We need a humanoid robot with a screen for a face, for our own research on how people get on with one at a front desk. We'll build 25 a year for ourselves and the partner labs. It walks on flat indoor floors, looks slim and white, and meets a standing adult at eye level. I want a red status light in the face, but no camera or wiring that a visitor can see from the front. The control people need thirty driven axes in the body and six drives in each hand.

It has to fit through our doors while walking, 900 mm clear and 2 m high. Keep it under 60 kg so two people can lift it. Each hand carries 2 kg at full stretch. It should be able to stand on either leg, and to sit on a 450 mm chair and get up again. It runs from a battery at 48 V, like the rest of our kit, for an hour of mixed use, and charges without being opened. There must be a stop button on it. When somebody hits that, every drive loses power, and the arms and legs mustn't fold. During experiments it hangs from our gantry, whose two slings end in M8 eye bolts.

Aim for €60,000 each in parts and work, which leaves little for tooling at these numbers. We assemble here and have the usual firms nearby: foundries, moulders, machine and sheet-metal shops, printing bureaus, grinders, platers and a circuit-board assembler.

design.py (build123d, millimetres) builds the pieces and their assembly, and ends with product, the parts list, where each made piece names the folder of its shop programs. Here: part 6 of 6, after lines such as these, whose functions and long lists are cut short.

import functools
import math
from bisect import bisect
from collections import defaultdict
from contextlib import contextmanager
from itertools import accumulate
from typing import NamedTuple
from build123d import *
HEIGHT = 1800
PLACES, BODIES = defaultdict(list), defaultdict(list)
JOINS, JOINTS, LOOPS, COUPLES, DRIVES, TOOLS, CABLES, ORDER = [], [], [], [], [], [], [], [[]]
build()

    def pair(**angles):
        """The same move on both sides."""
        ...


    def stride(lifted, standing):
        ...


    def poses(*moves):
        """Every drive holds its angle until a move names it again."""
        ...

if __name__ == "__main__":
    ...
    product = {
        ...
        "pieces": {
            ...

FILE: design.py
            "Countersunk screw M2.5x6": {"bought": "ISO10642 M2.5x6"},
            "Countersunk screw M3x8": {"bought": "ISO10642 M3x8"},
            "Countersunk screw M3x14": {"bought": "ISO10642 M3x14"},
            "Countersunk screw M4x10": {"bought": "ISO10642 M4x10"},
            "Countersunk screw M4x16": {"bought": "ISO10642 M4x16"},
            "Countersunk screw M5x14": {"bought": "ISO10642 M5x14"},
            "Countersunk screw M5x16": {"bought": "ISO10642 M5x16"},
            "Countersunk screw M5x20": {"bought": "ISO10642 M5x20"},
            "Tapping screw 2.9x13": {"bought": "TAPPING 2.9x13"},
            "Tapping screw 2.9x16": {"bought": "TAPPING 2.9x16"},
            "Tapping screw 2.9x19": {"bought": "TAPPING 2.9x19"},
            "Tapping screw 2.9x25": {"bought": "TAPPING 2.9x25"},
        },
        "bodies": dict(BODIES),
        "joins": JOINS,
        "joints": JOINTS,
        "loops": LOOPS,
        "couples": COUPLES,
        "drives": DRIVES,
        "tools": TOOLS,
        # Rails. 48 V (54.6 full), 50 A: pack -> keyed XT60 plug -> power board. The power button turns the pack's own switch on, through its precharge;
        # the charge socket goes to its charge port, which is dead until a charger is on it. 12 V, 8 A: a converter on a 5 A fuse ahead of the stop, so that the computers run on.
        # The stop has two channels: each of the button's two break contacts drops one of two switches in series, either of which cuts every drive, and the brakes fall in.
        # A switch stays off until the motion computer resets it; the computer reads the voltage behind each, and so finds one that has stuck before it starts.
        # Behind the switches a chopper puts the brake resistor across the drives above 57 V, and each of five buses has its fuse. 24 V, 6 A: a converter on a 5 A fuse there.
        # Each bus is one cable of 48 V, return and a CAN pair to the motion computer, looped from driver to driver through the joints' bores, and ended by 120 ohms
        # at the power board and in its last unit. A joint driver has three pairs of sockets (XT30, 15 A and 30 peak; a latched two-way for CAN) on the one bus, and uses the two
        # that lie toward its cables; the plugs pass the joint's bore one behind the other. A cartridge has two soldered pigtails, which meet their neighbours' in a bus plug.
        # A hip pitch driver gets both its leads on the bench. One ends in a bus plug in a window of the pelvis's rear plate, the other in one on the roll cartridge; the covers go on after.
        #   left and right leg (5 mm, cores of 1.5 mm2, 15 A fuse): hip pitch (joint driver), hip roll, hip yaw, knee, front and rear ankle screws (cartridge drivers);
        #     the load cell amplifier hangs on the last of them, behind a 0.5 A fuse;
        #   left and right arm (4 mm, 0.75 mm2, 7.5 A fuse): shoulder pitch, roll, arm twist, elbow (joint drivers), forearm actuator;
        #     its 24 V core (4 A fuse) runs past their plugs, on bullet plugs of its own, and from the elbow in a cable of its own through the actuator's bore to the two wrist servos and the six finger drives, each with its own driver and encoder;
        #   trunk (two cables of 4 mm, 0.75 mm2, on one 7.5 A fuse): waist yaw and roll (joint drivers); the two neck actuators. From their plug a third (3 mm) takes 12 V (3 A fuse) and the CAN pair through both bores to the head.
        # The motion computer keeps each bus under its fuse, and at twice that for a second at most.
        # Each driver has three half bridges for its motor (8 A, 24 peak), a 48 V switch for its brake, both on soldered leads, a crystal for CAN, and inputs for bus voltage and heat.
        # A joint driver reads the output's ring (absolute) and the motor's. A cartridge driver's sensor counts 46 turns without power, which covers the 22 to 38 of each axis.
        # 12 V from the power board: motion computer (inertial unit and speaker on its ports), media computer (display, camera, eye lamp, microphones on its ports),
        # and two fans, of which the left draws in and the right blows out.
        "cables": CABLES,
        "order": ORDER[0],
        "show": poses(
            (1.2, {**pair(shoulder_roll=-80, elbow=25), "neck yaw": 40}),
            (0.9, {**stride("left", "right"), "neck yaw": 0, "waist yaw": 10, "waist roll": 5}),
            (0.9, {**stride("right", "left"), "waist yaw": -10, "waist roll": -5}),
            (1.1, {**pair(hip_pitch=0, hip_roll=0, hip_yaw=0, knee=0, ankle_pitch=0, ankle_roll=0, shoulder_pitch=40, elbow=45, wrist_yaw=15, wrist_crank=-20), "waist yaw": 0, "waist roll": 0, "neck pitch": 20}),
            (0.7, pair(index=55, middle=55, ring=55, little=55, thumb_base=30, thumb=10, wrist_yaw=0, wrist_crank=0)),
            (1.2, {**pair(elbow=95, forearm_twist=-45, arm_twist=10), "waist yaw": 45, "neck yaw": 25, "neck pitch": 0}),
        ),
        "spec": {"grams": 50000, "volts": 48, "size": [1976, None, HEIGHT]},
    }
